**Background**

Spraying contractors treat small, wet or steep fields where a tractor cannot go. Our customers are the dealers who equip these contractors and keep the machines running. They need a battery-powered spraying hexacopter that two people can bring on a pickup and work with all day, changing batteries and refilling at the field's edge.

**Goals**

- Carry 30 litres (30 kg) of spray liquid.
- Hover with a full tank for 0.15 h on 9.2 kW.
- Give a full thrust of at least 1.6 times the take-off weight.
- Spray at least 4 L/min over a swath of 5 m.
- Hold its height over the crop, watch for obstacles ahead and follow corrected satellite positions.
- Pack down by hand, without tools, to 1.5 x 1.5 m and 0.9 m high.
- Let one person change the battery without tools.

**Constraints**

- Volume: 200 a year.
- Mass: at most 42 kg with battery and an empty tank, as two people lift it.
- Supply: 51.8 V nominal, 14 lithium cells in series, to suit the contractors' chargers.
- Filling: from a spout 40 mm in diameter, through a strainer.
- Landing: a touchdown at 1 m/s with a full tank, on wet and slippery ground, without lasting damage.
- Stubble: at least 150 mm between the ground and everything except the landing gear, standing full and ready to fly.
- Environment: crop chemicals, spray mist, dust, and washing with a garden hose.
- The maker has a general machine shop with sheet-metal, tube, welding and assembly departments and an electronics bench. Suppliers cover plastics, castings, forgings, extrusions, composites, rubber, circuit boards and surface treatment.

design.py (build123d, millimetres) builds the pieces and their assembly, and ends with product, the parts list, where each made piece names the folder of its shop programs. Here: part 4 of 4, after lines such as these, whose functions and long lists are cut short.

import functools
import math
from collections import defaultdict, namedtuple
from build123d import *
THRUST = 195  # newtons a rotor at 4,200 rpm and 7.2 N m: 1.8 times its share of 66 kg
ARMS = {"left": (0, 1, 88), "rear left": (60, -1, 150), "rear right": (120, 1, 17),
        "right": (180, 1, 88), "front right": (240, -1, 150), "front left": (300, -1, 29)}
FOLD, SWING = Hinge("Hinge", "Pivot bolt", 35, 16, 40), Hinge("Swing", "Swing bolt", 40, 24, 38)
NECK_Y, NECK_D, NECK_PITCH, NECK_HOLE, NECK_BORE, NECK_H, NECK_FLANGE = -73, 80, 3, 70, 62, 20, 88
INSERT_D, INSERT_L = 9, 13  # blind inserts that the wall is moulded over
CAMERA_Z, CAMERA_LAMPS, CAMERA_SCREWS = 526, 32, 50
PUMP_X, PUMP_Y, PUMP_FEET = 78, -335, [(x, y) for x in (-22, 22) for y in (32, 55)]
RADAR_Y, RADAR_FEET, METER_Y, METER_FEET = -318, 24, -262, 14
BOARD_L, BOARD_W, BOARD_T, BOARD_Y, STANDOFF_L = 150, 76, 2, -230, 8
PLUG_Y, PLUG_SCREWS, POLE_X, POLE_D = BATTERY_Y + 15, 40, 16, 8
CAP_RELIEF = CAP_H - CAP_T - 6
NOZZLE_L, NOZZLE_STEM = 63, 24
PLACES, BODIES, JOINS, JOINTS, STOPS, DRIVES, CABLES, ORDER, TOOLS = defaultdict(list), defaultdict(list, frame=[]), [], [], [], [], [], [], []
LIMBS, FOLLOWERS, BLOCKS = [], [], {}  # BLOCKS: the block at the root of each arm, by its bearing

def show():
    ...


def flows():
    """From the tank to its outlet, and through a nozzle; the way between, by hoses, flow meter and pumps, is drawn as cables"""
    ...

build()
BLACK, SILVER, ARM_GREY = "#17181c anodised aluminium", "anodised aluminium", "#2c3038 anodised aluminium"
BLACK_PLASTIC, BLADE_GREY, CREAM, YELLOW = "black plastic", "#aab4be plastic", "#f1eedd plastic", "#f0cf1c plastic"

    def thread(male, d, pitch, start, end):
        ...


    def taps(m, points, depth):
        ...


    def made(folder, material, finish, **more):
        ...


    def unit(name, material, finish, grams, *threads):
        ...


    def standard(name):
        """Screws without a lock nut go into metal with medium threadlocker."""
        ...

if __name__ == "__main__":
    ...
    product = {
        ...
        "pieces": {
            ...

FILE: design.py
            "Cross bar": made("cross_bar", "aluminium 6061-T6", BLACK),
            "Skid": made("skid", "aluminium 7075-T6", BLACK),
            "Tank buffer": made("tank_buffer", "TPU", BLACK_PLASTIC),
            "Tank": made("tank", "HDPE", CREAM),
            "Filler neck": made("filler_neck", "HDPE", CREAM, threads=[thread(True, NECK_D, NECK_PITCH, (0, 0, 8), (0, 0, NECK_H))]),
            "Filler cap": made("filler_cap", "PP", "#2b3038 plastic", threads=[thread(False, NECK_D, NECK_PITCH, (0, 0, 0), (0, 0, CAP_RELIEF))]),
            "Canopy": made("canopy", "ASA", "#e8252a plastic"),
            "Nose box": made("nose_box", "ASA", "#b9bab4 plastic"),
            "Deck": made("deck", "aluminium 5052-H32", BLACK),
            "Battery cradle": made("battery_cradle", "aluminium 5052-H32", BLACK),
            "Distribution board": made("distribution_board", "FR4", "green"),
            "Cable seal": made("cable_seal", "foam", "black rubber"),
            "Canopy seal": made("canopy_seal", "foam", "black rubber"),
            "Blade sleeve": made("blade_sleeve", "stainless steel 303", "stainless steel"),
            "Middle tube": unit("roll-wrapped carbon tube 35 x 31 x 304, ground to 0.05, insulating glass ply outside, cut and drilled", "carbon fibre", ARM_GREY, 98),
            "Outer tube": unit("roll-wrapped carbon tube 35 x 32 x 410, ground to 0.05, insulating glass ply outside, cut and drilled", "carbon fibre", ARM_GREY, 100),

            "Pivot bush": unit("wrapped composite bush 8 x 10 x 15", "steel", "bronze", 3),
            "Pivot spring": unit("two nested disc springs DIN 2093 16 x 8.2 x 0.9, stainless, 2.15 high when free", "stainless steel", "stainless steel", 2.1),
            "Pivot bolt": unit("shoulder screw ISO 7379 8 x 35, M6, stainless", "stainless steel", "stainless steel", 21, thread(True, 6, 1, (0, 0, -FOLD.fork), (0, 0, -FOLD.fork - 11))),
            "Swing bolt": unit("shoulder screw ISO 7379 8 x 40, M6, stainless", "stainless steel", "stainless steel", 23, thread(True, 6, 1, (0, 0, -SWING.fork), (0, 0, -SWING.fork - 11))),
            "Pivot nut": unit("flanged nylon-insert lock nut DIN 6926 M6, stainless", "stainless steel", "stainless steel", 3.5, *taps(6, [(0, 0)], 8)),
            "Lock ring": {"bought": "ORING 42x2", "material": "rubber NBR", "finish": "black rubber"},
            "Tube pin": unit("slotted spring pin ISO 8752 4 x 6, stainless", "stainless steel", "stainless steel", 0.4),
            "Spring pin": unit("slotted spring pin ISO 8752 4 x 24, stainless", "stainless steel", "stainless steel", 1.4),
            "Circlip": unit("shaft circlip DIN 471 12 x 1, groove 11.5 x 1.1", "spring steel", "blackened spring steel", 0.5),
            "Blade bush": unit("knurled brass bush for moulding in, 10.1 x 12 x 10", "brass", "brass", 2.8),
            "Blade washer": unit("ptfe washer M10, 10.5 x 20 x 1", "ptfe", "white plastic", 0.5),
            "Stator": unit("outrunner motor set 9616, 100 rpm/V, 36 slots, 42 poles, 52 V 2.4 kW", "electrical steel", "copper", 440),
            "Magnet ring": unit("outrunner motor set 9616, 100 rpm/V, 36 slots, 42 poles, 52 V 2.4 kW", "steel", "blackened steel", 190),
            "Speed controller": unit("field-oriented speed controller, potted, IP67, 14 cells, 80 A", "FR4", BLACK_PLASTIC, 115),
            "Arm lamp": unit("LED arm lamp 5 V 1 W for 35 mm tube, IP67", "PC", "#7fe08f plastic", 14),
            "Nozzle body": unit("nozzle body with anti-drip valve, M12 stem", "acetal", BLACK_PLASTIC, 30, thread(True, 12, 1.5, (0, 0, 0), (0, 0, NOZZLE_STEM)), thread(True, 17, 1.5, (0, 0, -54), (0, 0, -NOZZLE_L))),
            "Nozzle cap": unit("fan nozzle tip 110-015 in its cap, 0.6 L/min at 3 bar", "acetal", YELLOW, 6, thread(False, 17, 1.5, (0, 0, 6), (0, 0, 0))),
            "Hose tee": unit("push-in tee 4-8-4 with tube clip", "acetal", BLACK_PLASTIC, 8),
            "Lead plug": unit("XT60 plug pair with signal pins and tube clip", "PA6", YELLOW, 10),
            "RTK antenna": unit("helical RTK antenna with a CAN compass in its foot, on a saddle, IP67", "ABS", BLACK_PLASTIC, 26),
            "Link antenna": unit("4G rod antenna on a saddle", "ABS", BLACK_PLASTIC, 15),
            "Whip base": unit("2.4 GHz whip antenna with a friction knuckle, M4 stud", "ABS", BLACK_PLASTIC, 8, thread(True, 4, 0.7, (0, 0, 0), (0, 0, 12))),
            "Whip rod": unit("2.4 GHz whip antenna with a friction knuckle, M4 stud", "ABS", BLACK_PLASTIC, 9),
            "Flight controller": unit("flight controller with inertial sensors, for remote compasses, 5 V 2 W", "aluminium", "dark grey paint", 87),
            "Power module": unit("power module, 60 V in, 5 V and 12 V 3 A out", "aluminium", BLACK_PLASTIC, 41),
            "CAN hub": unit("CAN hub, 12 V", "ABS", BLACK_PLASTIC, 35),
            "Radio": unit("radio receiver and video link, 5 V 3 W", "aluminium", "dark grey paint", 60),
            "RTK receiver": unit("RTK satellite receiver, 12 V 2 W", "aluminium", BLACK_PLASTIC, 70),
            "Camera": unit("camera with two lamps, 12 V 6 W, IP67", "ABS", BLACK_PLASTIC, 70, *taps(3, [(s * CAMERA_SCREWS, 0) for s in (-1, 1)], -7)),
            "Front radar": unit("obstacle radar 24 GHz, 12 V 2 W, IP67", "ABS", "#33373d plastic", 95, *taps(4, [(s * RADAR_FEET, 0) for s in (-1, 1)], -9)),
            "Height radar": unit("height radar 24 GHz with tube clip, 12 V 1.5 W, IP67", "ABS", BLACK_PLASTIC, 45),
            "Pump": unit("brushless motor with diaphragm pump head, 52 V 150 W, 5 L/min at 3.5 bar, IP67", "PA6", BLACK_PLASTIC, 300, *taps(4, PUMP_FEET, -9)),
            "Pump rotor": unit("brushless motor with diaphragm pump head, 52 V 150 W, 5 L/min at 3.5 bar, IP67", "steel", "steel", 88),
            "Flow meter": unit("two-channel flow meter, 12 V", "PA6", BLACK_PLASTIC, 70, *taps(4, [(s * METER_FEET, 0) for s in (-1, 1)], -9)),
            "Tank outlet": unit("spin-weld tank outlet with screw-out strainer, 12 mm hose", "HDPE", BLACK_PLASTIC, 16),
            "Level switch": unit("spin-weld float level switch", "HDPE", "white plastic", 18),
            "Filler screen": unit("filler screen basket for a 62 mm neck", "PP", "white plastic", 10),
            "Cap gasket": unit("flat gasket 65 x 80.6 x 2", "rubber EPDM", "black rubber", 4),
            "Breather": unit("duckbill breather valve for a 6 mm hole, 3 mm panel", "rubber FKM", "black rubber", 0.5),
            "Tank insert": unit("blind knurled insert M5 for moulding in, 9 x 13", "brass", "brass", 5, *taps(5, [(0, 0)], INSERT_L - 1.5)),
            "Battery": unit("smart battery in a hard case, lithium-ion 14S 51.8 V 28 Ah, with protection, thermistor, current sensor, CAN and switch", "ABS", "#33373d plastic", 8500),
            "Battery plug": unit("anti-spark battery plug 60 V 200 A, 500 A for 10 s, with data pins and a potted back shell, IP67", "PA6", BLACK_PLASTIC, 80, *taps(4, [(s * PLUG_SCREWS, 0) for s in (-1, 1)], 10)),
            "Battery pole": unit("anti-spark battery plug 60 V 200 A, 500 A for 10 s, with data pins and a potted back shell, IP67", "brass", "brass", 25),
            "Latch body": unit("index plunger M10x1, pin 5, travel 5, no rest position", "zinc steel", "zinc steel", 10, thread(True, 10, 1, (0, 0, -1), (0, 0, -17))),
            "Latch pin": unit("index plunger M10x1, pin 5, travel 5, no rest position", "steel", "black", 10),
            "Motor plug": unit("XT90 board socket with plug, 90 A", "PA6", YELLOW, 14),
            "Small plug": unit("XT60 board socket with plug", "PA6", YELLOW, 7),
            "Main terminal": unit("8 mm board socket with plug, 200 A, 500 A for 10 s", "brass", BLACK_PLASTIC, 18),
            "Standoff": unit("hexagon standoff M3 x 8, female-female, 5.5 across flats, brass", "brass", "brass", 1.4, *taps(3, [(0, 0)], STANDOFF_L)),
            "Grommet": unit("rubber grommet for a 12 mm hole, 12 x 8, 2 mm panel", "rubber", "black rubber", 1),
            "Phase grommet": unit("rubber grommet for a 14 mm hole, 14 x 10, 1.5 mm panel", "rubber", "black rubber", 1),
            "Rail screw": standard("ISO7380 M5x12"),
            "Tube screw": standard("ISO7380 M4x6"),
            "Leg screw": standard("ISO10642 M4x30"),
            "Clip screw": standard("ISO7380 M4x12"),
            "Clamp screw": standard("ISO4762 M4x16"),
            "Brace screw": standard("ISO7380 M5x20"),
            "Motor screw": standard("ISO4762 M4x35"),
            "Small screw": standard("ISO7380 M3x8"),
            "Hub screw": standard("ISO7380 M4x30"),
            "Blade bolt": standard("ISO7380 M6x22"),
            "Swivel bolt": standard("ISO4762 M4x20"),
            "Swivel nut": standard("ISO10511 M4"),
            "Cradle nut": standard("ISO7040 M5"),
            "Short screw": standard("ISO7380 M4x10"),
            "Board screw": standard("ISO7380 M3x5"),
            "Nose screw": standard("TAPPING 3.5x13"),
            "Clinch nut": standard("CLINCH M3"),
            "Latch nut": standard("ISO4035 M10x1"),
            "Bearing outer ring": standard("BEARING 6001"),
            "Bearing inner ring": standard("BEARING 6001"),
        },
        "bodies": BODIES,
        "joins": JOINS,
        "joints": JOINTS,
        "stops": STOPS,
        "limbs": LIMBS,
        "followers": FOLLOWERS,
        "drives": DRIVES,
        "tools": TOOLS,
        "balances": True,
        # Supply rails:
        #   51.8 V from the 14-cell battery (177 A hovering full, 440 A for seconds at full thrust): anti-spark plug, a pair of 25 mm2 leads, distribution board.
        #     The battery reports current, charge, cell voltages and temperature through the plug's data pins and a lead to the CAN hub.
        #     The battery's own protection is the only one in this line, as a blown fuse would drop the craft.
        #   51.8 V, 80 A peak to each speed controller: XT90 plug and a sleeved harness of 2 x 6 mm2 with a signal pair, which has its own plug at the flight controller;
        #     three 12 AWG phase leads with bullet plugs go on to the stator, and 5 V to the lamp.
        #   51.8 V, 3 A to each pump (its driver is built in): 5 A fuse, XT60 plug, a lead with a signal pair from the flight controller, and a second plug on the front leg.
        #   51.8 V, 1 A to the power module, 3 A fuse; it gives 5 V, 3 A to flight controller and radio, and 12 V, 3 A to CAN hub, RTK receiver and camera.
        #   The CAN hub reads the RTK receiver and, through it, the compasses in the two antennas on the front arms, clear of the main current;
        #     it feeds and reads both radars, flow meter and level switch; the camera's video goes to the radio.
        #   There is no stop button: the radio disarms the controllers, and the battery's own switch cuts the supply.
        "cables": CABLES,
        "order": ORDER,
        "show": show(),
        "carries": [{"on": ["Tank-1"], "newtons": 300}],
        "spec": {"grams": 32000, "volts": 51.8, "watts": 9200, "run_hours": 0.15,
                 "loads": [{"on": f"Motor base-{k + 1}", "newtons": THRUST, "way": [0, 0, 1]} for k in range(len(ARMS))],
                 "flows": flows()},
    }
